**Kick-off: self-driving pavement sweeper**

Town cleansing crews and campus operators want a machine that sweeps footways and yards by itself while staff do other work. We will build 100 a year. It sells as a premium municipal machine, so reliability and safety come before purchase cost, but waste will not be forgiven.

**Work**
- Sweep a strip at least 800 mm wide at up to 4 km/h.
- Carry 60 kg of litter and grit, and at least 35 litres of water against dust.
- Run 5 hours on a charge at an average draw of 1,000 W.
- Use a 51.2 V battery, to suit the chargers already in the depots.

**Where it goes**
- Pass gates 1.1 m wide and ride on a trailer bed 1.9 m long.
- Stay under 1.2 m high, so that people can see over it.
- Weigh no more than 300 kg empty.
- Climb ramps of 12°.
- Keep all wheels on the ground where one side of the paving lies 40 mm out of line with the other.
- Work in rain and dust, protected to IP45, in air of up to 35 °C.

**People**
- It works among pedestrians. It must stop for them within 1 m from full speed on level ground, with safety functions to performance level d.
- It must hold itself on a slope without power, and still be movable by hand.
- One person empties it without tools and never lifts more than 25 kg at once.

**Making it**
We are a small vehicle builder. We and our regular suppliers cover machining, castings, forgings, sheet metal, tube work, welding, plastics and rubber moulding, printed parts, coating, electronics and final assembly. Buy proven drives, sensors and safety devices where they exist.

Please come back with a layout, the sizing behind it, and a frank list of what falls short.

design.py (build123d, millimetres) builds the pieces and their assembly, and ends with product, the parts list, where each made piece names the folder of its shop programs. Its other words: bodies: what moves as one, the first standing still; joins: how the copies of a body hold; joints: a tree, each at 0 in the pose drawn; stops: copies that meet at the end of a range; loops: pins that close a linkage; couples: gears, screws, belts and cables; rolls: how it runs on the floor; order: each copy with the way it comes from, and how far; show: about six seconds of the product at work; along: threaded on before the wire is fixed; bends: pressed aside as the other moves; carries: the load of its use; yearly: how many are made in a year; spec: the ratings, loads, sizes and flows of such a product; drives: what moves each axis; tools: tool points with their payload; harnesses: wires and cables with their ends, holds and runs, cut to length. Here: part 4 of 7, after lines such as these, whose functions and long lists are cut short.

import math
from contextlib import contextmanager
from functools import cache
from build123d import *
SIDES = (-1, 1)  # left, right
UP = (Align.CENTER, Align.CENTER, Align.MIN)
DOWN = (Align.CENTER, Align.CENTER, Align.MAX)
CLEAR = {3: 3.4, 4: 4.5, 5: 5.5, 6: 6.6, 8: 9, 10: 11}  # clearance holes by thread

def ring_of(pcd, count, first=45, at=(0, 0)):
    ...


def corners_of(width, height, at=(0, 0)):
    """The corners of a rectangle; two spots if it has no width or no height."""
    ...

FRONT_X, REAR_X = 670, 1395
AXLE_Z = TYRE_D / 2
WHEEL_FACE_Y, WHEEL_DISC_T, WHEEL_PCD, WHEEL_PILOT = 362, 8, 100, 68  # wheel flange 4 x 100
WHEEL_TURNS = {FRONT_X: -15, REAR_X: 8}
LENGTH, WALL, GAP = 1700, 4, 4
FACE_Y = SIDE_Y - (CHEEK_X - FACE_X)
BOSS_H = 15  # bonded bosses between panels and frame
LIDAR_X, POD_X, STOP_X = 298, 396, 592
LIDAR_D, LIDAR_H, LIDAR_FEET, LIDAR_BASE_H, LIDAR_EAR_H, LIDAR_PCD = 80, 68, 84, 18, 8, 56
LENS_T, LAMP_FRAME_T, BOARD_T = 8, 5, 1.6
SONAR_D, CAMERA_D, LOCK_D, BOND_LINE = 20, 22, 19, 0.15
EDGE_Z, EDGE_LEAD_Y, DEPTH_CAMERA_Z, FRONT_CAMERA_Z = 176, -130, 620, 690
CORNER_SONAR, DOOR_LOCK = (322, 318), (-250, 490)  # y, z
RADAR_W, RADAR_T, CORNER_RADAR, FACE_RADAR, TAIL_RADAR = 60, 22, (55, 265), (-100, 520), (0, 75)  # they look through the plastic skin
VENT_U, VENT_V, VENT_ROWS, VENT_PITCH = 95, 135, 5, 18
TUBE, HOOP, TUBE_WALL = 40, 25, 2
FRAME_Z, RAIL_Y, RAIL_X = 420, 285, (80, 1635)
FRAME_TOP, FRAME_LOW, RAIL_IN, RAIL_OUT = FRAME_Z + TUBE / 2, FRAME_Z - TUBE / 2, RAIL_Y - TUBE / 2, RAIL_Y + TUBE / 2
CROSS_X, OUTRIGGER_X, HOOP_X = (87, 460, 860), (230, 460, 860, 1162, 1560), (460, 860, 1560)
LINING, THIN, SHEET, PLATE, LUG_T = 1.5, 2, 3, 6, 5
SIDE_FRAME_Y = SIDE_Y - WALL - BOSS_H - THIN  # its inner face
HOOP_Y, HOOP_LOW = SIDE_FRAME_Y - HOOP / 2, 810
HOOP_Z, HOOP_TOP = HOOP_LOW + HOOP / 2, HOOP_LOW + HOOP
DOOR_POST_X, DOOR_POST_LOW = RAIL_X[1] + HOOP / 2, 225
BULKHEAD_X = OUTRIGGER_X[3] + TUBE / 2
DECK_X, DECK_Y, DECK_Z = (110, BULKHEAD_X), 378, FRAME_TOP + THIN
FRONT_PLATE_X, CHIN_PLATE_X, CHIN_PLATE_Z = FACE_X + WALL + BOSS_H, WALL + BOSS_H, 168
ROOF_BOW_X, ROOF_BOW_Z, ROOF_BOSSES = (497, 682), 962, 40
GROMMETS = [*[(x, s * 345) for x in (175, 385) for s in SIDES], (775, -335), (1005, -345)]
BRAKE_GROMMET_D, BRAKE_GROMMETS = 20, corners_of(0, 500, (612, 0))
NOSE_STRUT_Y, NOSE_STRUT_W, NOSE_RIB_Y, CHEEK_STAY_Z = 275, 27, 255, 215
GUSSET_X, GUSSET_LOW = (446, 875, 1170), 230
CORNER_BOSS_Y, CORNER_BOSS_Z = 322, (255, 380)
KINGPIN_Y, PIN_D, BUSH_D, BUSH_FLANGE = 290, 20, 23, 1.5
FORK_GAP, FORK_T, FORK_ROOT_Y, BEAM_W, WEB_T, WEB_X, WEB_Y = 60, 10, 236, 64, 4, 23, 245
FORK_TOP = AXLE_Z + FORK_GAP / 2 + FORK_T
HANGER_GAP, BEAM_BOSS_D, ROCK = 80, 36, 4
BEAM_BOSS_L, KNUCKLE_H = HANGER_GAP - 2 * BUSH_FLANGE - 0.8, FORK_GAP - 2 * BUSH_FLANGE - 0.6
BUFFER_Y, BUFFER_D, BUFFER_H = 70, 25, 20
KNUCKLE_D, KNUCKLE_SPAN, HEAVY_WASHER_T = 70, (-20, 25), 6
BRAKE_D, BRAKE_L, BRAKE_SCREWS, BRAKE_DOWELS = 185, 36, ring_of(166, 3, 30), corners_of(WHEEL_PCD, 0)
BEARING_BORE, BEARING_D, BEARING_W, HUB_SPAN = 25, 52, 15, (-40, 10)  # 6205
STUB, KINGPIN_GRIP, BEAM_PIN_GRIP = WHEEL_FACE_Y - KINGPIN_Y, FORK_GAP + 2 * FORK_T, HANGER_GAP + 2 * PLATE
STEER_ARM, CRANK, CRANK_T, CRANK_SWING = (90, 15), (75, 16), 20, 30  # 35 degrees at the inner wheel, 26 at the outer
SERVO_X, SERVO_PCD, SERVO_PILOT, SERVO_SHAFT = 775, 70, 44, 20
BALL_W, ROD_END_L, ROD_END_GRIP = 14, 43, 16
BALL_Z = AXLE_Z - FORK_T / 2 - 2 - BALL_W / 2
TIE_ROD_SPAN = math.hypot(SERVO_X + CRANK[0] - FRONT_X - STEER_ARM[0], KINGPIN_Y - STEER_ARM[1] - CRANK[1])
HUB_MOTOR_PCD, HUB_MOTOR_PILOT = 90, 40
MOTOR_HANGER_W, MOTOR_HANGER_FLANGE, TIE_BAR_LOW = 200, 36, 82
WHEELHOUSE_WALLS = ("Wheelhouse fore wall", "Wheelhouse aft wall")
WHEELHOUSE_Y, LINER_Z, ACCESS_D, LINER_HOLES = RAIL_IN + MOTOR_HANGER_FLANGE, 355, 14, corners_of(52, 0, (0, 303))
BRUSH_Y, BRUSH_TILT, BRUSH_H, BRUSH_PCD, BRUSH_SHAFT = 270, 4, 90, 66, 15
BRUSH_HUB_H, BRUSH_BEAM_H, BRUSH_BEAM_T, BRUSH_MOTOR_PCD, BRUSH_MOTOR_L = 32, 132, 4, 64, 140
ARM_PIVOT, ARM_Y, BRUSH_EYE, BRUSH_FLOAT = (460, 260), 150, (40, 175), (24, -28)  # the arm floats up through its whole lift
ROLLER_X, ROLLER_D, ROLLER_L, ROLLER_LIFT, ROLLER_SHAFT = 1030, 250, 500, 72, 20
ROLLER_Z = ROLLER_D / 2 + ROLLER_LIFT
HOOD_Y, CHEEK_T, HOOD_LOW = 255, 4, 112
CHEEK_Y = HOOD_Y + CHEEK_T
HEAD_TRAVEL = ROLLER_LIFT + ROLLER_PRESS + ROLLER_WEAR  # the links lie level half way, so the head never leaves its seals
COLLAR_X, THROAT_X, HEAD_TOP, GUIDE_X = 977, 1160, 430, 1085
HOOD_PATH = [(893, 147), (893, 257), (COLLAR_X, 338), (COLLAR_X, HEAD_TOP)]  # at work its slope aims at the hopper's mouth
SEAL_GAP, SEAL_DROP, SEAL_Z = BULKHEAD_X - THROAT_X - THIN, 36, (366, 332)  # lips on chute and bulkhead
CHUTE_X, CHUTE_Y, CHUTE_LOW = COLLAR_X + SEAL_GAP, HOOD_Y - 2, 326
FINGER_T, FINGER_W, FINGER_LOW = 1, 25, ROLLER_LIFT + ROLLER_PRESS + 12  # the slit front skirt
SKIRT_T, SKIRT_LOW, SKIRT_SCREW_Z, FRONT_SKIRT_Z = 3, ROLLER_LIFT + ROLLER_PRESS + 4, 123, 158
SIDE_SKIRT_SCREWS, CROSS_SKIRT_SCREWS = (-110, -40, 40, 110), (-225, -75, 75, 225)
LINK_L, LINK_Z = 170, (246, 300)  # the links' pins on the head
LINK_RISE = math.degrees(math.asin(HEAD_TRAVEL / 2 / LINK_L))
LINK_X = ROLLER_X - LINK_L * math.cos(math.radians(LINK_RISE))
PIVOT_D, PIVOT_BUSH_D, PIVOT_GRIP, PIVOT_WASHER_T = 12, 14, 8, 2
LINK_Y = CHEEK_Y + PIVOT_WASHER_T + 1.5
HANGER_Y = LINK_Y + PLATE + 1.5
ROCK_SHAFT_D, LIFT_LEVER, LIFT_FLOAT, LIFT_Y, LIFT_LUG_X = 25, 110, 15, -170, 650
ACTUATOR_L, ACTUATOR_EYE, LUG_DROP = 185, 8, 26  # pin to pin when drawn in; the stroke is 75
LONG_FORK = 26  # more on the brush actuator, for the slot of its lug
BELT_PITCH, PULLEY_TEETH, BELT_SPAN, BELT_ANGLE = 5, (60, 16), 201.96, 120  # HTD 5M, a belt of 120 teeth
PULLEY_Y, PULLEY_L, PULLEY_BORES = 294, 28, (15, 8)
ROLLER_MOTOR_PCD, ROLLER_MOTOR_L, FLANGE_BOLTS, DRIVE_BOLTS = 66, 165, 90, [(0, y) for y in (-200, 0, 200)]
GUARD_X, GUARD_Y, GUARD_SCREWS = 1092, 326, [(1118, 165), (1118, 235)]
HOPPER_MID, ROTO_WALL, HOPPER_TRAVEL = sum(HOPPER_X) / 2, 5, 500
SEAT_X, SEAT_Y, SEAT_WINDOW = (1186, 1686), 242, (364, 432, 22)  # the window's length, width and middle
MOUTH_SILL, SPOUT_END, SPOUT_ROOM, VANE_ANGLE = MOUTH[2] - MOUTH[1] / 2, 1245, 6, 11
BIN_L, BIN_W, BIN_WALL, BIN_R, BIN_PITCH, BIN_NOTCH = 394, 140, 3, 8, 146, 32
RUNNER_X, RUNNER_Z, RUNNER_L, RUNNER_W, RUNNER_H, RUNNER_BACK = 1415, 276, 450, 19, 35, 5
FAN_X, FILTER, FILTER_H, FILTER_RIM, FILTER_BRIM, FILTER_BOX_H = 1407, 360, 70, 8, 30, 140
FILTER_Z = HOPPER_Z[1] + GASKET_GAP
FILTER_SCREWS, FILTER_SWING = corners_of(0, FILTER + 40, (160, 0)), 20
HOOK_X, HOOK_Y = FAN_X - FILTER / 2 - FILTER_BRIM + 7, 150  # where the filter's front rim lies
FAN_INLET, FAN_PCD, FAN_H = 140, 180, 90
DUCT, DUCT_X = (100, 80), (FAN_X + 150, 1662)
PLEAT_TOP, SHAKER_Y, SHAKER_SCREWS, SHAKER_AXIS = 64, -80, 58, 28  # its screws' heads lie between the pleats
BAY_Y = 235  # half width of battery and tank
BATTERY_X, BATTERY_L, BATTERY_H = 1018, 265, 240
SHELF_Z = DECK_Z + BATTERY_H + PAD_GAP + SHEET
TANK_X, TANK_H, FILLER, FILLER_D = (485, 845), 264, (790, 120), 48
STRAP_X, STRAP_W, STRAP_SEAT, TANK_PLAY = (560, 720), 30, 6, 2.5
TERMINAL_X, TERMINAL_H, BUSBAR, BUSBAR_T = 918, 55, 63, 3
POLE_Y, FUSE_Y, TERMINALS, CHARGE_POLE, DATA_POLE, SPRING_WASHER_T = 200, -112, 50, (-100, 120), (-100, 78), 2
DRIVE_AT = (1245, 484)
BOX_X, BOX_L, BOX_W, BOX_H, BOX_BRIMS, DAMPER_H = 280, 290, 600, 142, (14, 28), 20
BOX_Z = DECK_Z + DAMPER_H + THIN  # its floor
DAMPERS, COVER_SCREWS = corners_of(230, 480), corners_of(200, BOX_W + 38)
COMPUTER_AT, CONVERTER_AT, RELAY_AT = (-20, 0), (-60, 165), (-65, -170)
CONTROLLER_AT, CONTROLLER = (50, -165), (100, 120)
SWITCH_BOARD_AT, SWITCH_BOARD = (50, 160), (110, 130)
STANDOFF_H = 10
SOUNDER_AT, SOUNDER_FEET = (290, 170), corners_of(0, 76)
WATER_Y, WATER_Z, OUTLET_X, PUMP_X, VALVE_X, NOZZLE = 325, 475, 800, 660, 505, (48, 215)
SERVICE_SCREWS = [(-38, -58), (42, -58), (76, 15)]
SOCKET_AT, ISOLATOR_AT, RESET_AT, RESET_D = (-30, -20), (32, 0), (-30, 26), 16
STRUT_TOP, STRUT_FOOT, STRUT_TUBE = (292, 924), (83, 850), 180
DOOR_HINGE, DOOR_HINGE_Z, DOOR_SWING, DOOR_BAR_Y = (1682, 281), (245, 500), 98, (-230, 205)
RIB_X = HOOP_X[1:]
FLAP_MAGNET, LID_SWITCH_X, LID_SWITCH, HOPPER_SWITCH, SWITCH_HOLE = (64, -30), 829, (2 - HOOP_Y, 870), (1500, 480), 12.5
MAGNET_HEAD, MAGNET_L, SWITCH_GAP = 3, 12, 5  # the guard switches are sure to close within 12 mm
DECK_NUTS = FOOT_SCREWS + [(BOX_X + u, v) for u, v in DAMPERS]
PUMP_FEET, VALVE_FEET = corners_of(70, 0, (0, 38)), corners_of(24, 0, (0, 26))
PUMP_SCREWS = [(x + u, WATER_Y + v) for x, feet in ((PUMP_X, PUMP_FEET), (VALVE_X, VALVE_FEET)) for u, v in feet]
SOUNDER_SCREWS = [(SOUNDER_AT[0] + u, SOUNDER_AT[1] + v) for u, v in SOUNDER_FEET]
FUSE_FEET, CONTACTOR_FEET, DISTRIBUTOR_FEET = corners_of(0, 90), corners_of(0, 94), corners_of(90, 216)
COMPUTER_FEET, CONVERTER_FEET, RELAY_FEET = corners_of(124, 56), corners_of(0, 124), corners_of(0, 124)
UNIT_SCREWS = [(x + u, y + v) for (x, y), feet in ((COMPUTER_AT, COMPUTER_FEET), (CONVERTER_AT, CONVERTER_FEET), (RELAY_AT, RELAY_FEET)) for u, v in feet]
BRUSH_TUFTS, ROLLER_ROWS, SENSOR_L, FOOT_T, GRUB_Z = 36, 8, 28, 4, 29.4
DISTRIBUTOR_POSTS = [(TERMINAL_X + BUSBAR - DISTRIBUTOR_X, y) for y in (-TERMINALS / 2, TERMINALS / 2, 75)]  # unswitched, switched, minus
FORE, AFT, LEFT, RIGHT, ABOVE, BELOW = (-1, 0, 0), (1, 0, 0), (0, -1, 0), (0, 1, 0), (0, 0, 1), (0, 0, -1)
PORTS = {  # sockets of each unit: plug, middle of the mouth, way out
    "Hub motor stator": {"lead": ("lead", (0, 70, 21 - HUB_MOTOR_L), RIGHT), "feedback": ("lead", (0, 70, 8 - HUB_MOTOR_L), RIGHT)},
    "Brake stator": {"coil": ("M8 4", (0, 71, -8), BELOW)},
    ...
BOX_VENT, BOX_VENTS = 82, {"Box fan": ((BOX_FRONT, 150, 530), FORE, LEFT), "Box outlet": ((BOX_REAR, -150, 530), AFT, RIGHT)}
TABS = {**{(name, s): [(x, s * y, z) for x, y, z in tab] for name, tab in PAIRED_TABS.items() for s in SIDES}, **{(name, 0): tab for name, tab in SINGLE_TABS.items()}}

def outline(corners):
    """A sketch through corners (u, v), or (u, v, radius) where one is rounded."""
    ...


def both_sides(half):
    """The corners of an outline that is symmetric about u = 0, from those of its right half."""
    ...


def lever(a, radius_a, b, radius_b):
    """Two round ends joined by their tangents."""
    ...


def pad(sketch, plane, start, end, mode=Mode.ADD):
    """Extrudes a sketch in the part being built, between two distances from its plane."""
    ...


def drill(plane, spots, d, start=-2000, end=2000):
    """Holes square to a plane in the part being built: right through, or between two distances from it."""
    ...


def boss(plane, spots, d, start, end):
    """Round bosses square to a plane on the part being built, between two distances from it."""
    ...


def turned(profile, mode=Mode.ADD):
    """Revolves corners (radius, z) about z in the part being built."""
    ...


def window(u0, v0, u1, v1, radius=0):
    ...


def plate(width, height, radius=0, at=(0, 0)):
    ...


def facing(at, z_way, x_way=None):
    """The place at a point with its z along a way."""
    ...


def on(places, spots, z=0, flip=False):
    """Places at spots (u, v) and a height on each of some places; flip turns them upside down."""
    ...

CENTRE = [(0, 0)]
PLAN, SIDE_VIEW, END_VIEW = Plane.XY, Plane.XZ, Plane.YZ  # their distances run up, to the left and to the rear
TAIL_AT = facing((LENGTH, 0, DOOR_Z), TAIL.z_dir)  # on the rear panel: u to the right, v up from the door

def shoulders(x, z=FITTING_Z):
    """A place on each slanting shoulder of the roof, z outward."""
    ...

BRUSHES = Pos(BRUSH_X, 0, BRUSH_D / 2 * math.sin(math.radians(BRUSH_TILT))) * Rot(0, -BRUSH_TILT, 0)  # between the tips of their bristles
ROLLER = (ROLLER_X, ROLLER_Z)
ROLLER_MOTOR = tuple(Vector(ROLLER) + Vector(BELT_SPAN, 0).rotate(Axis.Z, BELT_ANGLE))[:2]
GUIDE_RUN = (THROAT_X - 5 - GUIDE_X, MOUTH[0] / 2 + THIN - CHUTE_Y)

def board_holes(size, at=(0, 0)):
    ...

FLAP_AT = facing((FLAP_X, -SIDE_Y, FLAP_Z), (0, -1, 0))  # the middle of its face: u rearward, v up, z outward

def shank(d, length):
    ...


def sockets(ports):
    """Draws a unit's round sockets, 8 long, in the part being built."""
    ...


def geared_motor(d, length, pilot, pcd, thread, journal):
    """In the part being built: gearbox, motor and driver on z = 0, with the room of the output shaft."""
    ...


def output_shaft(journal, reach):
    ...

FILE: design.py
def make_roller_motor():
    with BuildPart() as motor:
        Cylinder(15, PULLEY_Y - HOOD_Y - 3, align=DOWN)  # its nose carries the front bearing
        geared_motor(80, ROLLER_MOTOR_L, 30, ROLLER_MOTOR_PCD, 5, 12)
        sockets(PORTS["Roller motor"])
    return motor.part


def make_roller_motor_shaft():
    reach = PULLEY_Y - HOOD_Y
    with BuildPart() as shaft:
        output_shaft(12, reach)
        boss(PLAN, CENTRE, PULLEY_BORES[1] - 0.02, -reach - PULLEY_L, -reach)
        pad(window(-5, 3.5, 5, 5), PLAN, -reach - PULLEY_L, -reach - 12, Mode.SUBTRACT)  # flat
    return shaft.part


def clevis(z, start, end):
    """Slots and drills an actuator's end at z, in the part being built."""
    pad(window(-20, start, 20, end), SIDE_VIEW, -PLATE / 2 - 0.5, PLATE / 2 + 0.5, Mode.SUBTRACT)
    drill(SIDE_VIEW, [(0, z)], ACTUATOR_EYE)


def make_actuator():
    with BuildPart() as housing:
        pad(window(-9, -9, 9, 30, 8), SIDE_VIEW, -10, 10)
        pad(lever((0, 0), 19, (38, 0), 19), PLAN, 20, 48)
        boss(PLAN, CENTRE, 30, 48, ACTUATOR_L - 32)
        boss(PLAN, [(38, 0)], 36, 48, 105)
        drill(PLAN, CENTRE, 20.1, 50, ACTUATOR_L)
        clevis(0, -10, 19)
        sockets(PORTS["Actuator"])
    return housing.part


def actuator_rod(more):
    with BuildPart() as rod:
        boss(PLAN, CENTRE, 20, 52 - ACTUATOR_L - more, -30 - more)
        pad(outline([(-9, -31 - more), (9, -31 - more), (9, 9, 8), (-9, 9, 8)]), SIDE_VIEW, -10, 10)
        clevis(0, -28 - more, 10)
    return rod.part


def make_actuator_rod():
    return actuator_rod(0)


def make_long_actuator_rod():
    return actuator_rod(LONG_FORK)


def make_fan_housing():
    """A scroll with the motor on top; its impeller turns clockwise from above, and it blows toward +x."""
    outlet = Plane((0, VENT_U, FAN_H / 2), x_dir=(0, 1, 0), z_dir=(1, 0, 0))
    spout = DUCT_X[0] + 20 - FAN_X
    with BuildPart() as housing:
        boss(PLAN, [(0, 12)], 270, 0, FAN_H)
        pad(plate(DUCT[0] - 2 * TUBE_WALL - 0.4, DUCT[1] - 2 * TUBE_WALL - 0.4, 3), outlet, 0, spout)
        boss(PLAN, CENTRE, 110, FAN_H, FAN_H + 70)
        drill(PLAN, [(0, 12)], 264, 10, FAN_H - 3)
        pad(plate(DUCT[0] - 10, DUCT[1] - 12, 2), outlet, 0, spout - 3, Mode.SUBTRACT)
        with BuildSketch() as slots:  # finger guard
            with GridLocations(0, 10, 1, 7):
                Rectangle(DUCT[0] - 14, 7)
        pad(slots.sketch, outlet, spout - 3, spout, Mode.SUBTRACT)
        drill(PLAN, CENTRE, FAN_INLET, 0, 10)
        drill(PLAN, ring_of(FAN_PCD, 4), 5, 0, 10)
        drill(PLAN, CENTRE, 14.1, FAN_H - 3, FAN_H + 60)
        drill(PLAN, CENTRE, 51, FAN_H + 9.9, FAN_H + 50.1)
        sockets(PORTS["Fan housing"])
    return housing.part


def make_fan_impeller():
    with BuildPart() as impeller:
        turned([(0, FAN_H - 14), (110, FAN_H - 14), (110, FAN_H - 11), (7, FAN_H - 11), (7, FAN_H + 10), (25, FAN_H + 10),
                (25, FAN_H + 50), (7, FAN_H + 50), (7, FAN_H + 59), (0, FAN_H + 59)])
        turned([(FAN_INLET / 2, 13), (110, 13), (110, 16), (FAN_INLET / 2, 16)])
        for k in range(7):
            pad(Rot(0, 0, k * 360 / 7) * outline([(72, 0), (75, 0), (94, 52), (91, 53)]), PLAN, 15, FAN_H - 13)
    return impeller.part


def make_filter_seal():
    """Foam, 6 thick, in a groove 4 deep in the filter's rim."""
    with BuildPart() as seal:
        pad(plate(FILTER + 28, FILTER + 28, 30), PLAN, FILTER_RIM - 4, FILTER_RIM + 2)
        pad(plate(FILTER + 8, FILTER + 8, 20), PLAN, 0, 2 * FILTER_RIM, Mode.SUBTRACT)
    return seal.part

def make_filter():
    with BuildPart() as panel:
        rim, inner = FILTER + 2 * FILTER_BRIM, FILTER - 28
        loft([PLAN.offset(z) * plate(size, size, 8) for z, size in ((0, rim), (FILTER_RIM - 3, rim), (FILTER_RIM, rim - 14))], ruled=True)
        loft([PLAN.offset(z) * plate(size, size, 16) for z, size in ((FILTER_RIM, FILTER), (FILTER_H, FILTER - 16))], ruled=True)  # tapered, so it swings out
        pad(plate(inner, inner, 8), PLAN, 0, FILTER_H, Mode.SUBTRACT)
        add(make_filter_seal(), mode=Mode.SUBTRACT)
        folds = [((k / 24 - 0.5) * (inner + 2), PLEAT_TOP if k % 2 else 12) for k in range(25)]
        pad(outline(folds + [(u, z - 5) for u, z in folds[::-1]]), SIDE_VIEW, -inner / 2 - 1, inner / 2 + 1)
        drill(PLAN, FILTER_SCREWS, CLEAR[5])
    return panel.part


def make_shaker():
    with BuildPart() as motor:
        pad(plate(SHAKER_SCREWS + 14, 36, 4), PLAN, 0, 12)
        boss(SIDE_VIEW, [(0, SHAKER_AXIS)], 40, -38, 38)
        drill(PLAN, corners_of(SHAKER_SCREWS, 0), 5, 0, 11)
        sockets(PORTS["Shaker"])
    return motor.part



def terminals(spots, start=0):
    """Insulated posts with an M8 thread, in the part being built."""
    boss(PLAN, spots, 22, start, TERMINAL_H)
    drill(PLAN, spots, 8, TERMINAL_H - 18, TERMINAL_H)


def foot_plate(width, length, feet, at=(0, 0)):
    pad(plate(width, length, 4, at), PLAN, 0, FOOT_T)
    drill(PLAN, feet, CLEAR[4], 0, FOOT_T)


def make_battery():
    """Its origin lies at the level of the shelf."""
    with BuildPart() as pack:
        pad(plate(BATTERY_L, 2 * BAY_Y, 8), PLAN, DECK_Z - SHELF_Z, DECK_Z + BATTERY_H - SHELF_Z)
        chamfer(pack.edges().group_by(Axis.Z)[-1], 3)
        terminals(corners_of(0, 2 * POLE_Y, (TERMINAL_X - BATTERY_X, 0)), -10)
        boss(PLAN, [CHARGE_POLE, DATA_POLE], 28, -10, -5)
        sockets(PORTS["Battery"])
    return pack.part


def make_main_fuse():
    with BuildPart() as holder:
        foot_plate(30, 104, FUSE_FEET)
        pad(plate(30, 76, 4), PLAN, FOOT_T, TERMINAL_H - 8)
        terminals(corners_of(0, TERMINALS), FOOT_T)
    return holder.part


def make_contactor():
    with BuildPart() as contactor:
        foot_plate(44, 108, CONTACTOR_FEET)
        pad(plate(52, 78, 12), PLAN, FOOT_T, TERMINAL_H - 6)
        terminals(corners_of(0, TERMINALS), FOOT_T)
        sockets(PORTS["Contactor"])
    return contactor.part


def make_distributor():
    with BuildPart() as box:
        foot_plate(120, 232, DISTRIBUTOR_FEET)
        pad(plate(180, 200, 8), PLAN, 0, TERMINAL_H - 6)
        terminals(DISTRIBUTOR_POSTS, FOOT_T)
        sockets(PORTS["Distributor"])
    return box.part


def finned(width, length, height):
    pad(plate(width, length, 4), PLAN, 0, height)
    with Locations((0, 0, height)):
        with GridLocations(0, 10, 1, int(length / 10) - 1):
            Box(width, 5, 16, mode=Mode.SUBTRACT)


def make_traction_drive():
    with BuildPart() as drive:
        finned(100, 46, 66)
        foot_plate(100, 68, corners_of(0, 56))
        sockets(PORTS["Traction drive"])
    return drive.part


def make_computer():
    with BuildPart() as computer:
        finned(110, 160, 62)
        foot_plate(138, 80, COMPUTER_FEET)
        sockets(PORTS["Computer"])
    return computer.part


def make_converter():
    with BuildPart() as converter:
        finned(70, 110, 40)
        pad(plate(24, 110, 4, (23, 0)), PLAN, 0, 40)
        foot_plate(40, 138, CONVERTER_FEET)
        sockets(PORTS["Converter"])
    return converter.part


def make_safety_relay():
    with BuildPart() as relay:
        pad(plate(70, 110, 3), PLAN, 0, 40)
        foot_plate(40, 138, RELAY_FEET)
        sockets(PORTS["Safety relay"])
    return relay.part


def make_isolator():
    """Its neck passes the floor of the service box from behind."""
    with BuildPart() as switch:
        pad(plate(60, 60, 8), PLAN, -36, -3)
        boss(PLAN, CENTRE, 30, -3, 14)
        pad(plate(10, 28, 4), PLAN, 14, 36)
        boss(PLAN, corners_of(0, 34), 20, -44, -36)
        drill(PLAN, corners_of(0, 34), 8, -44, -26)
    return switch.part


def make_charge_socket():
    """Its two power and two pilot contacts are sleeves, sunk in the insulator."""
    with BuildPart() as socket:
        turned([(0, -30), (16, -30), (16, -7), (22, -7), (22, -3), (15, -3), (15, 18), (0, 18)])
        drill(PLAN, corners_of(12, 0), 4.5, 0, 18)
        drill(PLAN, corners_of(6, 0, (0, 8)), 2, 6, 18)
        sockets(PORTS["Charge socket"])
    return socket.part


def make_reset_switch():
    with BuildPart() as switch:
        turned([(0, -28), (11, -28), (11, -3), (RESET_D / 2, -3), (RESET_D / 2, 14), (0, 14)])
        pad(plate(1.5, 8), PLAN, 4, 14, Mode.SUBTRACT)
        sockets(PORTS["Reset switch"])
    return switch.part


def make_stop_button():
    with BuildPart() as body:
        turned([(0, -42), (10, -42), (10, -15), (11, -15), (11, 0), (23, 0), (22, 11, 2), (9, 11), (9, 18), (0, 18)])
    return body.part


def make_stop_head():
    with BuildPart() as head:
        turned([(0, 18), (20, 18), (20, 29, 5), (8, 32, 20), (0, 32)])
    return head.part


def flush_sensor(d, length):
    """A barrel behind a bezel that is bonded on the outside of a panel."""
    turned([(0, -length), (d / 2, -length), (d / 2, 0), (d / 2 + 4, 0), (d / 2 + 2, 2), (d / 2 - 3, 2), (d / 2 - 3, 1), (0, 1)])


def make_sonar():
    with BuildPart() as sensor:
        flush_sensor(SONAR_D, SENSOR_L)
    return sensor.part


def make_camera():
    with BuildPart() as camera:
        flush_sensor(CAMERA_D, SENSOR_L)
        with Locations((0, 0, -4)):
            Sphere(8)
    return camera.part


def make_depth_camera():
    with BuildPart() as camera:
        pad(plate(90, 25, 11), PLAN, 0, WALL + BOSS_H)
        drill(PLAN, corners_of(60, 0), 4, 0, 9)
    return camera.part


def make_aerial():
    with BuildPart() as aerial:
        turned([(0, -12), (12, -12), (12, 0), (30, 0), (28, 16, 6), (0, 16)])
    return aerial.part


def make_radar():
    """Its face is bonded to the inside of a panel."""
    with BuildPart() as radar:
        pad(plate(RADAR_W, RADAR_W, 8), PLAN, -RADAR_T, 0)
        chamfer(radar.edges().group_by(Axis.Z)[0], 3)
    return radar.part


def make_sounder():
    with BuildPart() as sounder:
        foot_plate(24, 90, SOUNDER_FEET)
        turned([(0, 0), (28, 0), (28, 32, 2), (23, 32), (6, 20), (0, 20)])
        sockets(PORTS["Sounder"])
    return sounder.part


def louvred(depth):
    """In the part being built: a housing that snaps into a square hole, with louvres that shed water ahead of its filter mat."""
    pad(plate(BOX_VENT + 14, BOX_VENT + 14, 5), PLAN, 0, depth)
    pad(plate(BOX_VENT - 0.2, BOX_VENT - 0.2, 3), PLAN, -THIN - 3, 0)
    pad(outline(both_sides([(BOX_VENT / 2 + 0.5, -THIN), (BOX_VENT / 2 - 1, -THIN - 3)])), SIDE_VIEW, -10, 10)
    drill(PLAN, CENTRE, BOX_VENT - 4, -THIN - 3, depth - 8)
    for v in range(-30, 40, 10):
        pad(outline([(v + 4, depth - 8), (v + 8, depth - 8), (v, depth), (v - 4, depth)]), END_VIEW, -36, 36, Mode.SUBTRACT)


def make_box_fan():
    with BuildPart() as fan:
        louvred(38)
        sockets(PORTS["Box fan"])
    return fan.part


def make_box_outlet():
    with BuildPart() as outlet:
        louvred(16)
    return outlet.part


def make_contact_edge():
    with BuildPart() as edge:
        pad(outline([(0, -13), (-11, -10, 7), (-11, 10, 7), (0, 13)]), SIDE_VIEW, -FACE_Y, FACE_Y)
        boss(END_VIEW, [(EDGE_LEAD_Y, 0)], 8, 0, 10)
    return edge.part


def make_guard_switch():
    with BuildPart() as switch:
        Cylinder(6, 45, align=UP)
    return switch.part


def make_guard_magnet():
    with BuildPart() as magnet:
        turned([*shank(12, MAGNET_L), (9, 0), (8, MAGNET_HEAD), (0, MAGNET_HEAD)])
    return magnet.part


def make_tank_cap():
    """The hose plugs onto it, and its float valve shuts when the tank is full: no water is poured beside the battery."""
    with BuildPart() as cap:
        r = FILLER_D / 2
        turned([(0, 0), (r - 3, 0), (r - 3, -12), (r - 1, -12), (r + 0.8, -ROTO_WALL - 0.8), (r + 0.3, -ROTO_WALL), (r + 0.3, 0), (r + 8, 0), (r + 8, 10, 3),
                (8, 10), (8, 18), (6, 19), (6, 22), (8, 23), (8, 26), (6, 32), (0, 32)])
        drill(PLAN, CENTRE, 9, 10, 32)
        drill(PLAN, [(15, 0)], 2)
    return cap.part


def make_tank_outlet():
    """An elbow with a strainer bowl; z runs out of the tank, the hose leaves toward -x."""
    reach = WATER_Y - BAY_Y
    with BuildPart() as elbow:
        turned([(0, -ROTO_WALL), (8, -ROTO_WALL), (8, 0), (14, 0), (14, 4), (9, 4), (9, 25), (17, 25), (17, 65), (9, 65), (9, reach + 9), (0, reach + 9)])
        boss(END_VIEW, [(0, reach)], 16, -25, 0)
        drill(PLAN, CENTRE, 8, -ROTO_WALL, reach + 4)
        drill(END_VIEW, [(0, reach)], 7, -25, 0)
        sockets({"sensor": PORTS["Tank outlet"]["sensor"]})
    return elbow.part


def make_pump():
    with BuildPart() as pump:
        foot_plate(90, 70, PUMP_FEET, (0, 11))
        boss(END_VIEW, [(0, WATER_Z - DECK_Z)], 60, -50, 50)
        sockets(PORTS["Pump"])
    return pump.part


def make_water_valve():
    with BuildPart() as valve:
        foot_plate(40, 50, VALVE_FEET, (0, 9))
        pad(plate(32, 30, 4), PLAN, FOOT_T, 46)
        boss(PLAN, CENTRE, 28, 46, 76)
        sockets(PORTS["Water valve"])
    return valve.part


def make_blanking_plug():
    with BuildPart() as plug:
        turned([*shank(5, 10), (5, 0), (5, 6, 1), (0, 6)])
    return plug.part


def make_nozzle():
    """A tee that is held in the front plate by a nut, and sprays downward."""
    with BuildPart() as nozzle:
        turned([(0, -12), (3, -12), (4, -10), (4, 0), (8, 0), (8, 20), (0, 20)])
        boss(SIDE_VIEW, [(0, 12)], 13, -16, 16)
        drill(SIDE_VIEW, [(0, 12)], 5)
        drill(PLAN, CENTRE, 3, -11, 12)
        drill(PLAN, CENTRE, 0.5, -12, -11)
    return nozzle.part


# ---------------------------------------------------------------- places and joins, in the order of assembly

AT, BODIES, JOINS, ORDER = {}, {"frame": []}, [], []
BENCHES = [ORDER]  # the steps of the product, and of each group that is being built aside
HERE = [Pos()]
OUTBOARD, INBOARD, BEHIND = "outboard", "inboard", "behind"


def names(piece):
    return [f"{piece}-{k + 1}" for k in range(len(AT[piece]))]


def shared_out(many, few):
    """Pairs each of many with one of few, in equal runs."""
    return [(item, few[k * len(few) // len(many)]) for k, item in enumerate(many)]


def join(how, copies, others):
    pairs = shared_out(copies, others) if len(copies) >= len(others) else [pair[::-1] for pair in shared_out(others, copies)]
    JOINS.extend([*pair, how] for pair in pairs)


def vector(v):
    return [round(c, 4) + 0.0 for c in Vector(v)]


def axis_of(place):
    return vector(Plane(place).z_dir)


def record(piece, places, body):
    copies = [f"{piece}-{len(AT.setdefault(piece, [])) + k + 1}" for k in range(len(places))]
    AT[piece] += places
    for copy, name in shared_out(copies, [body] if isinstance(body, str) else body):
        BODIES.setdefault(name, []).append(copy)
    return copies


def step(put, way, travel, via):
    return {"put": put, "path": [vector(Vector(way).normalized() * travel), *map(vector, via)]} if via else {"put": put, "from": vector(way), "travel": travel}


def fit(piece, places, body="frame", way=None, travel=40, via=(), singly=False, **joins):
    """Puts copies of a piece at the places, and joins them. Each comes along its own z, unless a way is given; via is the rest of its way out, y outboard."""
    copies, steps = record(piece, places, body), {}
    for copy, place in zip(copies, places):
        side = math.copysign(1, place.position.Y)
        start = {None: axis_of(place), BEHIND: -Vector(axis_of(place)), OUTBOARD: (0, side, 0), INBOARD: (0, -side, 0)}.get(way, way)
        steps.setdefault((tuple(vector(start)), tuple((x, side * y, z) for x, y, z in via), singly and copy), []).append(copy)
    BENCHES[-1] += [step(put, start, travel, moves) for (start, moves, _), put in steps.items()]
    for how, others in joins.items():
        join(how, copies, others)
    return copies


def inside(units, piece, body="frame", places=None):
    """A further part of bought units, which comes with them."""
    copies = record(piece, places or [place_of(unit) for unit in units], body)
    for copy, unit in zip(copies, units):
        next(done for done in BENCHES[-1] if unit in done.get("put", ()))["put"].append(copy)
    return copies


def place_of(copy):
    piece, number = copy.rsplit("-", 1)
    return AT[piece][int(number) - 1]


@contextmanager
def group(name, way, travel=300, via=()):
    """What is fitted inside this is built aside, and then comes as one."""
    BENCHES.append([])
    yield
    steps = BENCHES.pop()
    BENCHES[-1] += [{"group": name, "steps": steps}, step(["@" + name], way, travel, via)]


def flank(s, x, y, z):
    """A place on one side, v up and z outboard."""
    return facing((x, s * y, z), (0, s, 0), (-s, 0, 0))


def flanks(spots, y):
    return [flank(s, x, y, z) for s in SIDES for x, z in spots]


def moved(places, z, flip=False):
    return on(places, CENTRE, z, flip)


def clinch(d, places, sheet):
    """Clinch nuts, pressed into the face that the places stand on."""
    fit(f"Clinch nut M{d}", places, press=sheet)


def gunned(piece, places, box):
    """Sealant, gunned into the corner slits of a folded box or the cup of a gland."""
    BENCHES[-1][-1] = {"put": fit(piece, places, glue=box), "in_place": "poured"}


def handed(name):
    return [f"{HAND[s]} {name}" for s in SIDES]


HAND = {-1: "left", 1: "right"}

# The frame is MIG welded in a jig, then powder coated
rails = fit("Rail", [facing((sum(RAIL_X) / 2, s * RAIL_Y, FRAME_Z), AFT) for s in SIDES], way=ABOVE)
cross_members = fit("Cross member", [facing((x, 0, FRAME_Z), RIGHT) for x in CROSS_X], way=ABOVE, travel=60)
axle_member = fit("Axle member", [facing((FRONT_X, 0, FRAME_Z), RIGHT)], way=ABOVE, travel=60)
for rail in rails:
    join("weld", cross_members + axle_member, [rail])
outriggers = fit("Outrigger", flanks([(x, FRAME_Z) for x in OUTRIGGER_X], (RAIL_OUT + SIDE_FRAME_Y) / 2), weld=rails)
beam_hangers = []
for s, piece in zip(SIDES, ("Front beam hanger", "Rear beam hanger")):
    beam_hangers += fit(piece, [Pos(FRONT_X + s * (HANGER_GAP + PLATE) / 2, 0, AXLE_Z)], way=BELOW, weld=axle_member)
fit("Hanger box", [Pos(FRONT_X, 0, AXLE_Z)], way=BELOW, travel=250, weld=beam_hangers)
motor_hangers = fit("Motor hanger", flanks([(REAR_X, AXLE_Z)], RAIL_IN), way=BELOW, weld=rails)
fit("Tie bar", [facing((REAR_X, 0, TIE_BAR_LOW + TUBE / 4), RIGHT)], way=BELOW, weld=motor_hangers)
arm_hangers = fit("Arm hanger", [Pos(ARM_PIVOT[0], s * (HANGER_Y + PLATE / 2), FRAME_LOW) for s in SIDES], way=BELOW, weld=rails)
link_hangers = fit("Link hanger", [Pos(LINK_X, s * (HANGER_Y + PLATE / 2), FRAME_LOW) for s in SIDES], way=BELOW, weld=rails)
LIFT_LUGS = [(CROSS_X[0], 0, FRAME_LOW), (LIFT_LUG_X, LIFT_Y, FRAME_LOW)]
fit("Actuator lug", [facing(at, BELOW) for at in LIFT_LUGS], weld=cross_members[:1] + axle_member)
hopper_rails = fit("Hopper rail", [Pos(RUNNER_X, s * (RAIL_IN - LUG_T / 2), RUNNER_Z) for s in SIDES], way=INBOARD, weld=motor_hangers)
with group("deck", ABOVE):
    deck = fit("Deck", [Pos(0, 0, FRAME_TOP)], weld=rails + cross_members[1:] + axle_member)
    deck_beam = fit("Deck beam", [facing((BULKHEAD_X - TUBE / 4, 0, DECK_Z + TUBE / 2), RIGHT)], way=ABOVE, weld=deck)
    chute = fit("Chute", HERE, way=BELOW, weld=deck)
    guides = [facing((GUIDE_X, s * (CHUTE_Y - THIN), FRAME_TOP), ABOVE, (GUIDE_RUN[0], s * GUIDE_RUN[1], 0)) * Pos(0, -s * THIN / 2, 0) for s in SIDES]
    fit("Litter guide", guides, way=BELOW, travel=120, weld=deck)
    clinch(6, on(AT["Deck"], DECK_NUTS, flip=True), deck)
    clinch(4, on(AT["Deck"], PUMP_SCREWS, flip=True) + on(AT["Deck"], SOUNDER_SCREWS, THIN), deck)
    off = TANK_PLAY + PLATE / 2
    end_stops = corners_of(TANK_X[1] - TANK_X[0] + 2 * off, 340, (sum(TANK_X) / 2, 0)) + corners_of(BATTERY_L + 2 + PLATE, 200, (BATTERY_X, 0))
    fit("Deck stop", on(AT["Deck"], end_stops, THIN) + [facing((x, s * (BAY_Y + off), DECK_Z), ABOVE, RIGHT) for x in (520, 760) for s in SIDES], weld=deck)
bulkhead = fit("Bulkhead", [Pos(BULKHEAD_X, 0, 0)], way=ABOVE, travel=300, weld=deck_beam + chute + hopper_rails)
with group("spout", AFT):
    spout = fit("Spout", HERE, weld=bulkhead)
    fit("Spout vane", [Pos(BULKHEAD_X + 2 * THIN, s * BIN_PITCH / 2, MOUTH_SILL) * Rot(0, 0, turn * VANE_ANGLE) * Pos(0, turn * THIN / 2, 0) for s in SIDES for turn in SIDES],
        singly=True, weld=spout)
with group("bridge", ABOVE):
    bridge = fit("Filter bridge", HERE, weld=rails)
    clinch(4, on(flanks([DRIVE_AT], RAIL_Y), corners_of(0, 56), -SHEET, True), bridge)
    fit("Filter hook", [Pos(HOOK_X, s * HOOK_Y, FILTER_Z) for s in SIDES], way=BELOW, weld=bridge)
    airway_seat = fit("Airway seat", HERE, way=BELOW, travel=100, weld=bridge)
    join("weld", fit("Seat cheek", [Pos(0, s * (SEAT_Y + LINING / 2), 0) for s in SIDES], way=BELOW, travel=100, weld=bridge), airway_seat)
front_plate = fit("Front plate", HERE, way=FORE, weld=cross_members[:1])
nose_struts = fit("Nose strut", [Pos(0, s * NOSE_STRUT_Y, 0) for s in SIDES], way=OUTBOARD, weld=rails)
join("weld", nose_struts + fit("Nose rib", [Pos(0, s * NOSE_RIB_Y, 0) for s in SIDES], weld=cross_members[:1]), front_plate)
posts = fit("Post", [Pos(x, s * HOOP_Y, (FRAME_TOP + HOOP_LOW) / 2) for s in SIDES for x in HOOP_X],
            weld=[o for o in outriggers if round(place_of(o).position.X) in HOOP_X])
top_rails = fit("Top rail", [facing(((OUTRIGGER_X[0] + RAIL_X[1]) / 2, s * HOOP_Y, HOOP_Z), AFT) for s in SIDES], way=ABOVE, weld=posts)
hoop_bars = fit("Hoop bar", [facing((x, 0, HOOP_Z), RIGHT) for x in (*HOOP_X, RAIL_X[1] - HOOP / 2)], way=ABOVE)
for rail in top_rails:
    join("weld", hoop_bars, [rail])
door_posts = fit("Door post", [Pos(DOOR_POST_X, s * RAIL_Y, (DOOR_POST_LOW + HOOP_TOP) / 2) for s in SIDES], way=AFT, weld=rails)
join("weld", door_posts, hoop_bars[-1:])
fit("Door lug", [facing((DOOR_POST_X + HOOP / 2, DOOR_HINGE[1], z - LUG_T / 2), AFT) for z in DOOR_HINGE_Z], weld=door_posts[1:])
fit("Door keeper", [Pos(0, 0, DOOR_LOCK[1])], way=AFT, weld=door_posts[:1])
fit("Rear frame", [TAIL_AT], travel=60, weld=door_posts)
with group("lidar bow", ABOVE):
    lidar_bow = fit("Lidar bow", [Pos(LIDAR_X, 0, 0)], weld=top_rails)
    clinch(5, on(shoulders(LIDAR_X), corners_of(LIDAR_FEET, LIDAR_FEET), -WALL - BOSS_H - SHEET, True), lidar_bow)
roof_bows = fit("Roof bow", [Pos(x, 0, 0) for x in ROOF_BOW_X], weld=top_rails[:1])
join("weld", roof_bows, top_rails[1:])
fit("Hinge lug", [Pos(x - SHEET - (LUG_T + 1) / 2, 0, 0) for x in RIB_X], weld=top_rails[1:])
fit("Strut lug", [facing((x - LUG_T / 2, STRUT_FOOT[0], HOOP_TOP), ABOVE, RIGHT) for x in RIB_X], weld=hoop_bars[1:3])
fit("Switch lug", [facing((LID_SWITCH_X, LID_SWITCH[0], HOOP_TOP), ABOVE, RIGHT)], weld=top_rails[:1])
carriers = {"hoop": hoop_bars[:1], "bay": hoop_bars[1:2], "tail": outriggers[len(OUTRIGGER_X) - 1:], "door": door_posts, "rail": rails,
            "axle": axle_member}
for (name, s), tab in TABS.items():
    fit("Tie tab", [facing(*tab)], travel=20, weld=[carriers[name.split()[0]][-(s > 0)]])
side_frames = []
for s, ends, strut, post in zip(SIDES, (outriggers[:len(OUTRIGGER_X)] + top_rails[:1], outriggers[len(OUTRIGGER_X):] + top_rails[1:]), nose_struts, door_posts):
    stays = fit("Cheek stay", [facing((0, 0, CHEEK_STAY_Z), (0, 0, s))], way=(0, s, 0), weld=[strut])
    stays += fit("Sill gusset", [facing((x, 0, 0), ABOVE, (s, 0, 0)) for x in GUSSET_X], way=BELOW, weld=ends[1:4])
    stays += fit("Corner stay", [facing((0, 0, DOOR_POST_LOW + 5), (0, 0, s))], way=BELOW, weld=[post])
    walls = [wall for piece, way in zip(WHEELHOUSE_WALLS, (AFT, FORE))
             for wall in fit(piece, [facing((REAR_X, s * (WHEELHOUSE_Y - LINING / 2), 0), ABOVE, way)], way=(0, s, 0), travel=120, weld=[motor_hangers[s > 0]])]
    with group(f"{HAND[s]} side frame", (0, s, 0)):
        side_frames += fit("Side frame", [Pos(0, s * (SIDE_FRAME_Y + THIN / 2), 0)], weld=ends)
        fit("Arch liner", [flank(s, FRONT_X, SIDE_FRAME_Y, 0)], way=BEHIND, weld=side_frames[-1:])
        join("weld", walls, fit("Rear arch liner", [flank(s, REAR_X, SIDE_FRAME_Y, 0)], way=BEHIND, weld=side_frames[-1:]))
        fit("Arch lip", [flank(s, REAR_X, SIDE_FRAME_Y, 0)], weld=side_frames[-1:])
        fit("Corner bracket", [facing((0, 0, sum(CORNER_BOSS_Z) / 2), (0, 0, s))], way=(0, -s, 0), weld=side_frames[-1:])
        if s < 0:
            clinch(4, on([FLAP_AT], SERVICE_SCREWS, -WALL - BOSS_H - THIN, True), side_frames)
    join("weld", stays, side_frames[-1:])
fit("Grommet", on(AT["Deck"], GROMMETS), via=[(0, -150, 0)], snap=deck)
fit("Small grommet", on(AT["Deck"], BRAKE_GROMMETS), snap=deck)
fit("Throat seal", [Pos(x, 0, z) for x, z in zip((CHUTE_X, BULKHEAD_X), SEAL_Z)], way=BELOW, travel=300, glue=chute + bulkhead)
LINK_ROOTS = [(LINK_X, z - HEAD_TRAVEL / 2) for z in LINK_Z]
# Wrapped bushes come oversize for a reamed H7 hole, and dowels m6; all are drawn at the hole's size
fit("Pivot bush", moved(flanks([ARM_PIVOT], HANGER_Y), 0, True), press=arm_hangers)
fit("Pivot bush", moved(flanks(LINK_ROOTS, HANGER_Y), 0, True), press=link_hangers)

LIFTS = {}


def lift(name, rod, lug_at, eye, motor_side, travel, via):
    """An actuator between its lug on the frame and an eye."""
    root, eye = LIFTS[name] = Vector(lug_at) - (0, 0, LUG_DROP), eye.position
    ends, parts = [facing(at, eye - root, Vector(0, motor_side, 0).cross(eye - root)) for at in (root, eye)], [f"{name} actuator", f"{name} actuator rod"]
    inside(fit("Actuator", ends[:1], parts[0], tuple(Plane(ends[0]).x_dir), travel, via), rod, parts[1], ends[1:])
    fit("Clevis screw", [facing(at + (0, -10, 0), LEFT) for at in (root, eye)], parts, via=via)
    fit("Clevis nut", [facing(at + (0, 10, 0), RIGHT) for at in (root, eye)], parts, travel=25, via=via)


# Roller head on its parallel links
ROLLER_AT = facing((ROLLER_X, 0, ROLLER_Z), RIGHT, BELOW)
ROLLER_MOTOR_AT = facing((ROLLER_MOTOR[0], HOOD_Y, ROLLER_MOTOR[1]), LEFT) * Rot(0, 0, BELT_ANGLE - 135)
BELT_WAY = Vector(ROLLER_MOTOR[0] - ROLLER_X, 0, ROLLER_MOTOR[1] - ROLLER_Z)
LEVER_AT = Pos(LINK_X, LIFT_Y, LINK_ROOTS[1][1]) * Rot(0, -90 - LINK_RISE, 0)


def links_at(root):
    return [Pos(root[0], s * (LINK_Y + PLATE / 2), root[1]) * Rot(0, -LINK_RISE, 0) for s in SIDES]


with group("roller head", BELOW, 450):
    hood = fit("Hood", HERE, "head")
    cheeks = fit("Idler cheek", [Pos(0, -HOOD_Y - CHEEK_T / 2, 0)], "head", LEFT, weld=hood)
    cheeks += fit("Drive cheek", [Pos(0, HOOD_Y + CHEEK_T / 2, 0)], "head", RIGHT, weld=hood)
    fit("Throat plate", [Pos(THROAT_X, 0, 0)], "head", AFT, weld=cheeks)
    inside(fit("Flange bearing", flanks([ROLLER], CHEEK_Y), "head"), "Flange bearing ring", "roller")
    fit("Bearing bolt", on(AT["Flange bearing"], corners_of(FLANGE_BOLTS, 0), 12), "head")
    fit("Head nut", on(AT["Flange bearing"], corners_of(FLANGE_BOLTS, 0), -CHEEK_T, True), "head", travel=15)
    inside(fit("Roller motor", [ROLLER_MOTOR_AT], "head", travel=80), "Roller motor shaft", "roller rotor")
    fit("Motor washer", on([ROLLER_MOTOR_AT], ring_of(ROLLER_MOTOR_PCD, 4), -CHEEK_T, True), "head")
    fit("Roller motor screw", moved(AT["Motor washer"], 1), "head")
    with group("lift shaft", FORE):
        lift_shaft = fit("Rock shaft", [facing((LINK_X, 0, LINK_ROOTS[1][1]), RIGHT)], "lift shaft")
        fit("Lift lever", [LEVER_AT], "lift shaft", LEFT, 120, weld=lift_shaft)
        upper_links = fit("Upper link", links_at(LINK_ROOTS[1]), "lift shaft", OUTBOARD, weld=lift_shaft)
        fit("Pivot bush", moved(flanks([(ROLLER_X, LINK_Z[1])], LINK_Y), 0, True), "lift shaft", press=upper_links)
    for s, at, body in zip(SIDES, links_at(LINK_ROOTS[0]), handed("lower link")):
        with group(body, (0, s, 0)):
            lower_link = fit("Lower link", [at], body)
            fit("Pivot bush", moved([flank(s, ROLLER_X, LINK_Y, LINK_Z[0])], 0, True), body, press=lower_link)
    fit("Pivot washer", flanks([(ROLLER_X, z) for z in LINK_Z], CHEEK_Y), "head", AFT)  # the shoulders' seats
    fit("Pivot screw", moved(AT["Pivot washer"], PIVOT_WASHER_T + PIVOT_GRIP), "head")
    fit("Pivot nut", moved(AT["Pivot washer"], -CHEEK_T, True), "head", travel=15)
    for piece, clamp, places, screws, rubber, wall in (
            ("Side skirt", "Side clamp", flanks([(ROLLER_X, SKIRT_SCREW_Z)], CHEEK_Y), SIDE_SKIRT_SCREWS, SKIRT_T, CHEEK_T),
            ("Front skirt", "Cross clamp", [facing((HOOD_PATH[0][0] - THIN, 0, FRONT_SKIRT_Z), FORE, LEFT)], CROSS_SKIRT_SCREWS, FINGER_T, THIN),
            ("Back skirt", "Cross clamp", [facing((THROAT_X + THIN, 0, SKIRT_SCREW_Z), AFT, RIGHT)], CROSS_SKIRT_SCREWS, SKIRT_T, THIN)):
        fit(piece, places, "head")
        fit(clamp, moved(places, rubber), "head")
        fit("Skirt screw", on(places, [(u, 0) for u in screws], rubber + THIN), "head")
        fit("Skirt nut", on(places, [(u, 0) for u in screws], -wall, True), "head", travel=12)
    fit("Roller brush", [ROLLER_AT * Rot(0, 0, 180), ROLLER_AT], "roller", BELOW, 300, singly=True)
    fit("Roller shaft", [ROLLER_AT], "roller", travel=620)
    fit("Drive bolt", [half * facing((22, *spot), AFT) for half in AT["Roller brush"] for spot in DRIVE_BOLTS], "roller", travel=140)
    fit("Grub screw", [at * facing((0, -ROLLER_SHAFT / 2 - 6, GRUB_Z), LEFT) for at in AT["Flange bearing"]], "roller")
    fit("Pulley key", [ROLLER_AT * facing((PULLEY_BORES[0] / 2 - 3, 0, PULLEY_Y + PULLEY_L / 2), AFT, ABOVE)], "roller")
    with group("belt drive", RIGHT, 40):  # the belt doesn't pass over the flanges: both pulleys lie in it, and slide onto their shafts together
        fit("Roller pulley", moved([ROLLER_AT], PULLEY_Y), "roller")
        fit("Belt", [facing((ROLLER_X, PULLEY_Y, ROLLER_Z), RIGHT, BELT_WAY)], "head")
        fit("Motor pulley", moved([ROLLER_MOTOR_AT], HOOD_Y - PULLEY_Y, True), "roller rotor", tuple(-BELT_WAY), 60, [(0, 40, 0)])
    for piece, seat, body in (("Roller pulley", PULLEY_BORES[0] / 2 - 0.01, "roller"), ("Motor pulley", 3.5, "roller rotor")):
        fit("Set screw", [AT[piece][0] * facing((0, -seat - 6, PULLEY_L - 4), LEFT)], body)
    fit("Belt guard", HERE, "head", RIGHT, 80)
    fit("Guard screw", [flank(1, x, CHEEK_Y + THIN, z) for x, z in GUARD_SCREWS], "head")
fit("Pivot screw", flanks(LINK_ROOTS[1:], LINK_Y + PLATE + PIVOT_GRIP), "lift shaft")
fit("Pivot screw", flanks(LINK_ROOTS[:1], LINK_Y + PLATE + PIVOT_GRIP), handed("lower link"))
fit("Jam nut", moved(flanks(LINK_ROOTS[:1], LINK_Y), 0, True), handed("lower link"))
lift("roller", "Actuator rod", LIFT_LUGS[1], LEVER_AT * Pos(LIFT_LEVER, 0, 0), 1, 40, [(-30, 0, 0)])


def wheel_at(s, x):
    return facing((x, s * WHEEL_FACE_Y, AXLE_Z), (0, s, 0)) * Rot(0, 0, WHEEL_TURNS[x])


def pinned(piece, places, grip, body):
    fit(piece, places, body, BEHIND, grip + 25)
    fit("Pin washer", moved(places, grip), body, travel=25)
    fit("Pin nut", moved(places, grip + HEAVY_WASHER_T), body, travel=19)


def end_screw(place, body):
    """Holds a hub on the end of a shaft that points down."""
    fit("Shaft washer", moved([place], 0, True), body)
    fit("Shaft screw", moved([place], -1.5, True), body)


SERVO_AT, CRANK_AT = Pos(SERVO_X, 0, FORK_TOP), Pos(SERVO_X, 0, AXLE_Z - FORK_T / 2)
BALLS = {s: [Vector(SERVO_X + CRANK[0], s * CRANK[1], BALL_Z), Vector(FRONT_X + STEER_ARM[0], s * (KINGPIN_Y - STEER_ARM[1]), BALL_Z)] for s in SIDES}

with group("front axle", BELOW):
    beam_bottom = fit("Beam bottom", [Pos(FRONT_X, 0, AXLE_Z - FORK_GAP / 2 - FORK_T)], "beam")
    webs = fit("Beam web", [Pos(FRONT_X + s * WEB_X, 0, AXLE_Z) for s in SIDES], "beam", weld=beam_bottom)
    beam_boss = fit("Beam boss", [facing((FRONT_X - BEAM_BOSS_L / 2, 0, AXLE_Z), AFT)], "beam", travel=100, weld=webs)
    fit("Beam top", [Pos(FRONT_X, 0, FORK_TOP - FORK_T)], "beam", weld=webs)
    fit("Axle bush", [facing((FRONT_X + s * BEAM_BOSS_L / 2, 0, AXLE_Z), (s, 0, 0)) for s in SIDES], "beam", press=beam_boss)
    fit("Beam buffer", [Pos(FRONT_X, s * BUFFER_Y, FORK_TOP) for s in SIDES], "beam")
    for s, swivel, wheel in zip(SIDES, handed("knuckle"), handed("front wheel")):
        stub, hub_at = [facing((FRONT_X, s * KINGPIN_Y, AXLE_Z), (0, s, 0))], [wheel_at(s, FRONT_X)]
        brake_at = [flank(s, FRONT_X, KINGPIN_Y + KNUCKLE_SPAN[1], AXLE_Z)]
        with group(swivel, (0, s, 0)):
            knuckle = fit("Knuckle", stub, swivel)
            fit("Steering arm", stub, swivel, AFT, weld=knuckle)
            fit("Brake plate", brake_at, swivel, travel=100, weld=knuckle)
            fit("Axle bush", [facing((FRONT_X, s * KINGPIN_Y, AXLE_Z + end * KNUCKLE_H / 2), (0, 0, end)) for end in SIDES], swivel, press=knuckle)
        pinned("Kingpin", [facing((FRONT_X, s * KINGPIN_Y, FORK_TOP), BELOW)], KINGPIN_GRIP, "beam")
        inside(fit("Brake stator", moved(brake_at, LUG_T), swivel, travel=100), "Brake rotor", wheel, moved(hub_at, KNUCKLE_SPAN[1] + LUG_T - STUB))
        fit("Brake screw", on(brake_at, BRAKE_SCREWS, 0, True), swivel, travel=15, singly=True)
        with group(f"{HAND[s]} hub", (0, s, 0)):
            hub = fit("Front hub", hub_at, wheel)
            fit("Brake dowel", on(hub_at, BRAKE_DOWELS, -1, True), wheel, press=hub)
            for seat in (moved(hub_at, HUB_SPAN[0] + BEARING_W, True), None, moved(hub_at, HUB_SPAN[1] - BEARING_W)):
                if seat:
                    inside(fit("Wheel bearing outer", seat, wheel, press=hub), "Wheel bearing inner", swivel)
                else:
                    fit("Hub spacer", moved(hub_at, HUB_SPAN[0] + BEARING_W), swivel)
        fit("Stub washer", moved(hub_at, HUB_SPAN[1]), swivel)
        fit("Stub nut", moved(hub_at, HUB_SPAN[1] + HEAVY_WASHER_T), swivel)
    inside(fit("Steering servo", [SERVO_AT], "beam", travel=60), "Servo shaft", "crank")
    fit("Servo screw", on([SERVO_AT], ring_of(SERVO_PCD, 4), -FORK_T, True), "beam")
pinned("Beam pin", [facing((FRONT_X - HANGER_GAP / 2 - PLATE, 0, AXLE_Z), AFT)], BEAM_PIN_GRIP, "frame")
fit("Steering crank", [CRANK_AT], "crank", BELOW)
end_screw(CRANK_AT, "crank")
for s, rod, swivel in zip(SIDES, handed("tie rod"), handed("knuckle")):
    ends = [facing(a, ABOVE, b - a) for a, b in (BALLS[s], BALLS[s][::-1])]
    with group(rod, BELOW):
        fit("Tie rod", [ends[0] * facing((TIE_ROD_SPAN / 2, 0, 0), AFT)], rod)
        for end, carrier in zip(ends, ("crank", swivel)):
            fit("Jam nut", [end * facing((ROD_END_L, 0, 0), AFT)], rod, BEHIND)
            inside(fit("Rod end", [end], rod, tuple(-Plane(end).x_dir)), "Rod end ball", carrier)
        fit("Ball washer", moved(ends, BALL_W / 2), ["crank", swivel])
    fit("Ball screw", moved(ends, -BALL_W / 2, True), ["crank", swivel])

# Rear drives
stators = fit("Hub motor stator", flanks([(REAR_X, AXLE_Z)], WHEEL_FACE_Y), travel=150)
inside(stators, "Hub motor rotor", handed("rear wheel"), [wheel_at(s, REAR_X) for s in SIDES])
fit("Hub motor screw", on(AT["Motor hanger"], ring_of(HUB_MOTOR_PCD, 4), 0, True))

# The sounder faces the ground under the open nose
fit("Sounder", on(AT["Deck"], [SOUNDER_AT], flip=True))
fit("Case screw", on(AT["Sounder"], SOUNDER_FEET, FOOT_T))

# Brush arm
BRUSH_AT = [BRUSHES * Pos(0, s * BRUSH_Y, 0) for s in SIDES]
with group("brush arm", BELOW):
    brush_beam = fit("Brush beam", [BRUSHES], "brush arm")
    fit("Brush lug", [BRUSHES * Pos(BRUSH_EYE[0], 0, BRUSH_BEAM_H)], "brush arm", weld=brush_beam)
    arms = fit("Brush arm", [BRUSHES * Pos(0, s * ARM_Y, 0) for s in SIDES], "brush arm", weld=brush_beam)
    fit("Rock shaft", [facing((ARM_PIVOT[0], 0, ARM_PIVOT[1]), RIGHT)], "brush arm", travel=450, weld=arms)
    inside(fit("Brush motor", moved(BRUSH_AT, BRUSH_BEAM_H), "brush arm", travel=60), "Brush shaft", handed("brush"))
    fit("Brush motor screw", on(BRUSH_AT, ring_of(BRUSH_MOTOR_PCD, 4), BRUSH_BEAM_H - BRUSH_BEAM_T, True), "brush arm")
    fit("Brush hub", moved(BRUSH_AT, BRUSH_H), handed("brush"), BEHIND)
    for at, body in zip(AT["Brush hub"], handed("brush")):
        end_screw(at, body)
fit("Pivot screw", flanks([ARM_PIVOT], LINK_Y + PLATE + PIVOT_GRIP), "brush arm")
lift("brush", "Long actuator rod", LIFT_LUGS[0], BRUSHES * Pos(BRUSH_EYE[0], 0, BRUSH_EYE[1]), -1, 20, [(90, 0, 0), (400, 0, -420)])
fit("Disc brush", BRUSH_AT, handed("brush"), BEHIND)
fit("Brush washer", on(BRUSH_AT, ring_of(BRUSH_PCD, 3, 60), BRUSH_H - 8, True), handed("brush"))
fit("Brush screw", moved(AT["Brush washer"], 1.6), handed("brush"))

# Electronics box
IN_BOX = [Pos(BOX_X, 0, BOX_Z)]
BOARD_HOLES = board_holes(CONTROLLER, CONTROLLER_AT) + board_holes(SWITCH_BOARD, SWITCH_BOARD_AT)
fit("Damper", on(IN_BOX, DAMPERS, -THIN - DAMPER_H))
with group("electronics", ABOVE, 100, [(900, 0, 0)]):
    electronics_box = fit("Electronics box", IN_BOX)
    clinch(4, on(IN_BOX, COVER_SCREWS, BOX_H - THIN, True) + on(IN_BOX, UNIT_SCREWS, -THIN, True), electronics_box)
    gunned("Box bead", [at * Rot(0, 0, turn) for at, turn in zip(on(IN_BOX, corners_of(BOX_L, BOX_W)), (180, 90, 270, 0))], electronics_box)
    fit("Standoff", on(IN_BOX, BOARD_HOLES, -THIN), way=BELOW, press=electronics_box)
    for piece, spot, z in (("Computer", COMPUTER_AT, 0), ("Converter", CONVERTER_AT, 0), ("Safety relay", RELAY_AT, 0),
                           ("Controller board", CONTROLLER_AT, STANDOFF_H), ("Switch board", SWITCH_BOARD_AT, STANDOFF_H)):
        fit(piece, on(IN_BOX, [spot], z), travel=160)
    fit("Case screw", on(IN_BOX, UNIT_SCREWS, FOOT_T))
    fit("Board screw", on(IN_BOX, BOARD_HOLES, STANDOFF_H + BOARD_T))
    for piece, place in BOX_VENTS.items():
        fit(piece, [facing(*place)], snap=electronics_box)
fit("Plain washer", on(IN_BOX, DAMPERS))
fit("Damper screw", on(IN_BOX, DAMPERS, 1.6))
fit("Depth camera", [facing((FRONT_PLATE_X, 0, DEPTH_CAMERA_Z), FORE)])
fit("Case screw", on(AT["Depth camera"], corners_of(60, 0), -SHEET, True))
fit("Aerial", [Pos(ROOF_BOW_X[0], 0, ROOF_BOW_Z)], glue=roof_bows[:1])

# Tank and water parts
ON_DECK, ON_SHELF = [Pos(0, 0, DECK_Z)], [Pos(0, 0, SHELF_Z)]
OUT_BY_THE_BAY = [(0, -200, 0), (0, 0, 150), (500, 0, 0), (0, 0, 400)]
fit("Pump", on(ON_DECK, [(PUMP_X, WATER_Y)]), via=OUT_BY_THE_BAY)
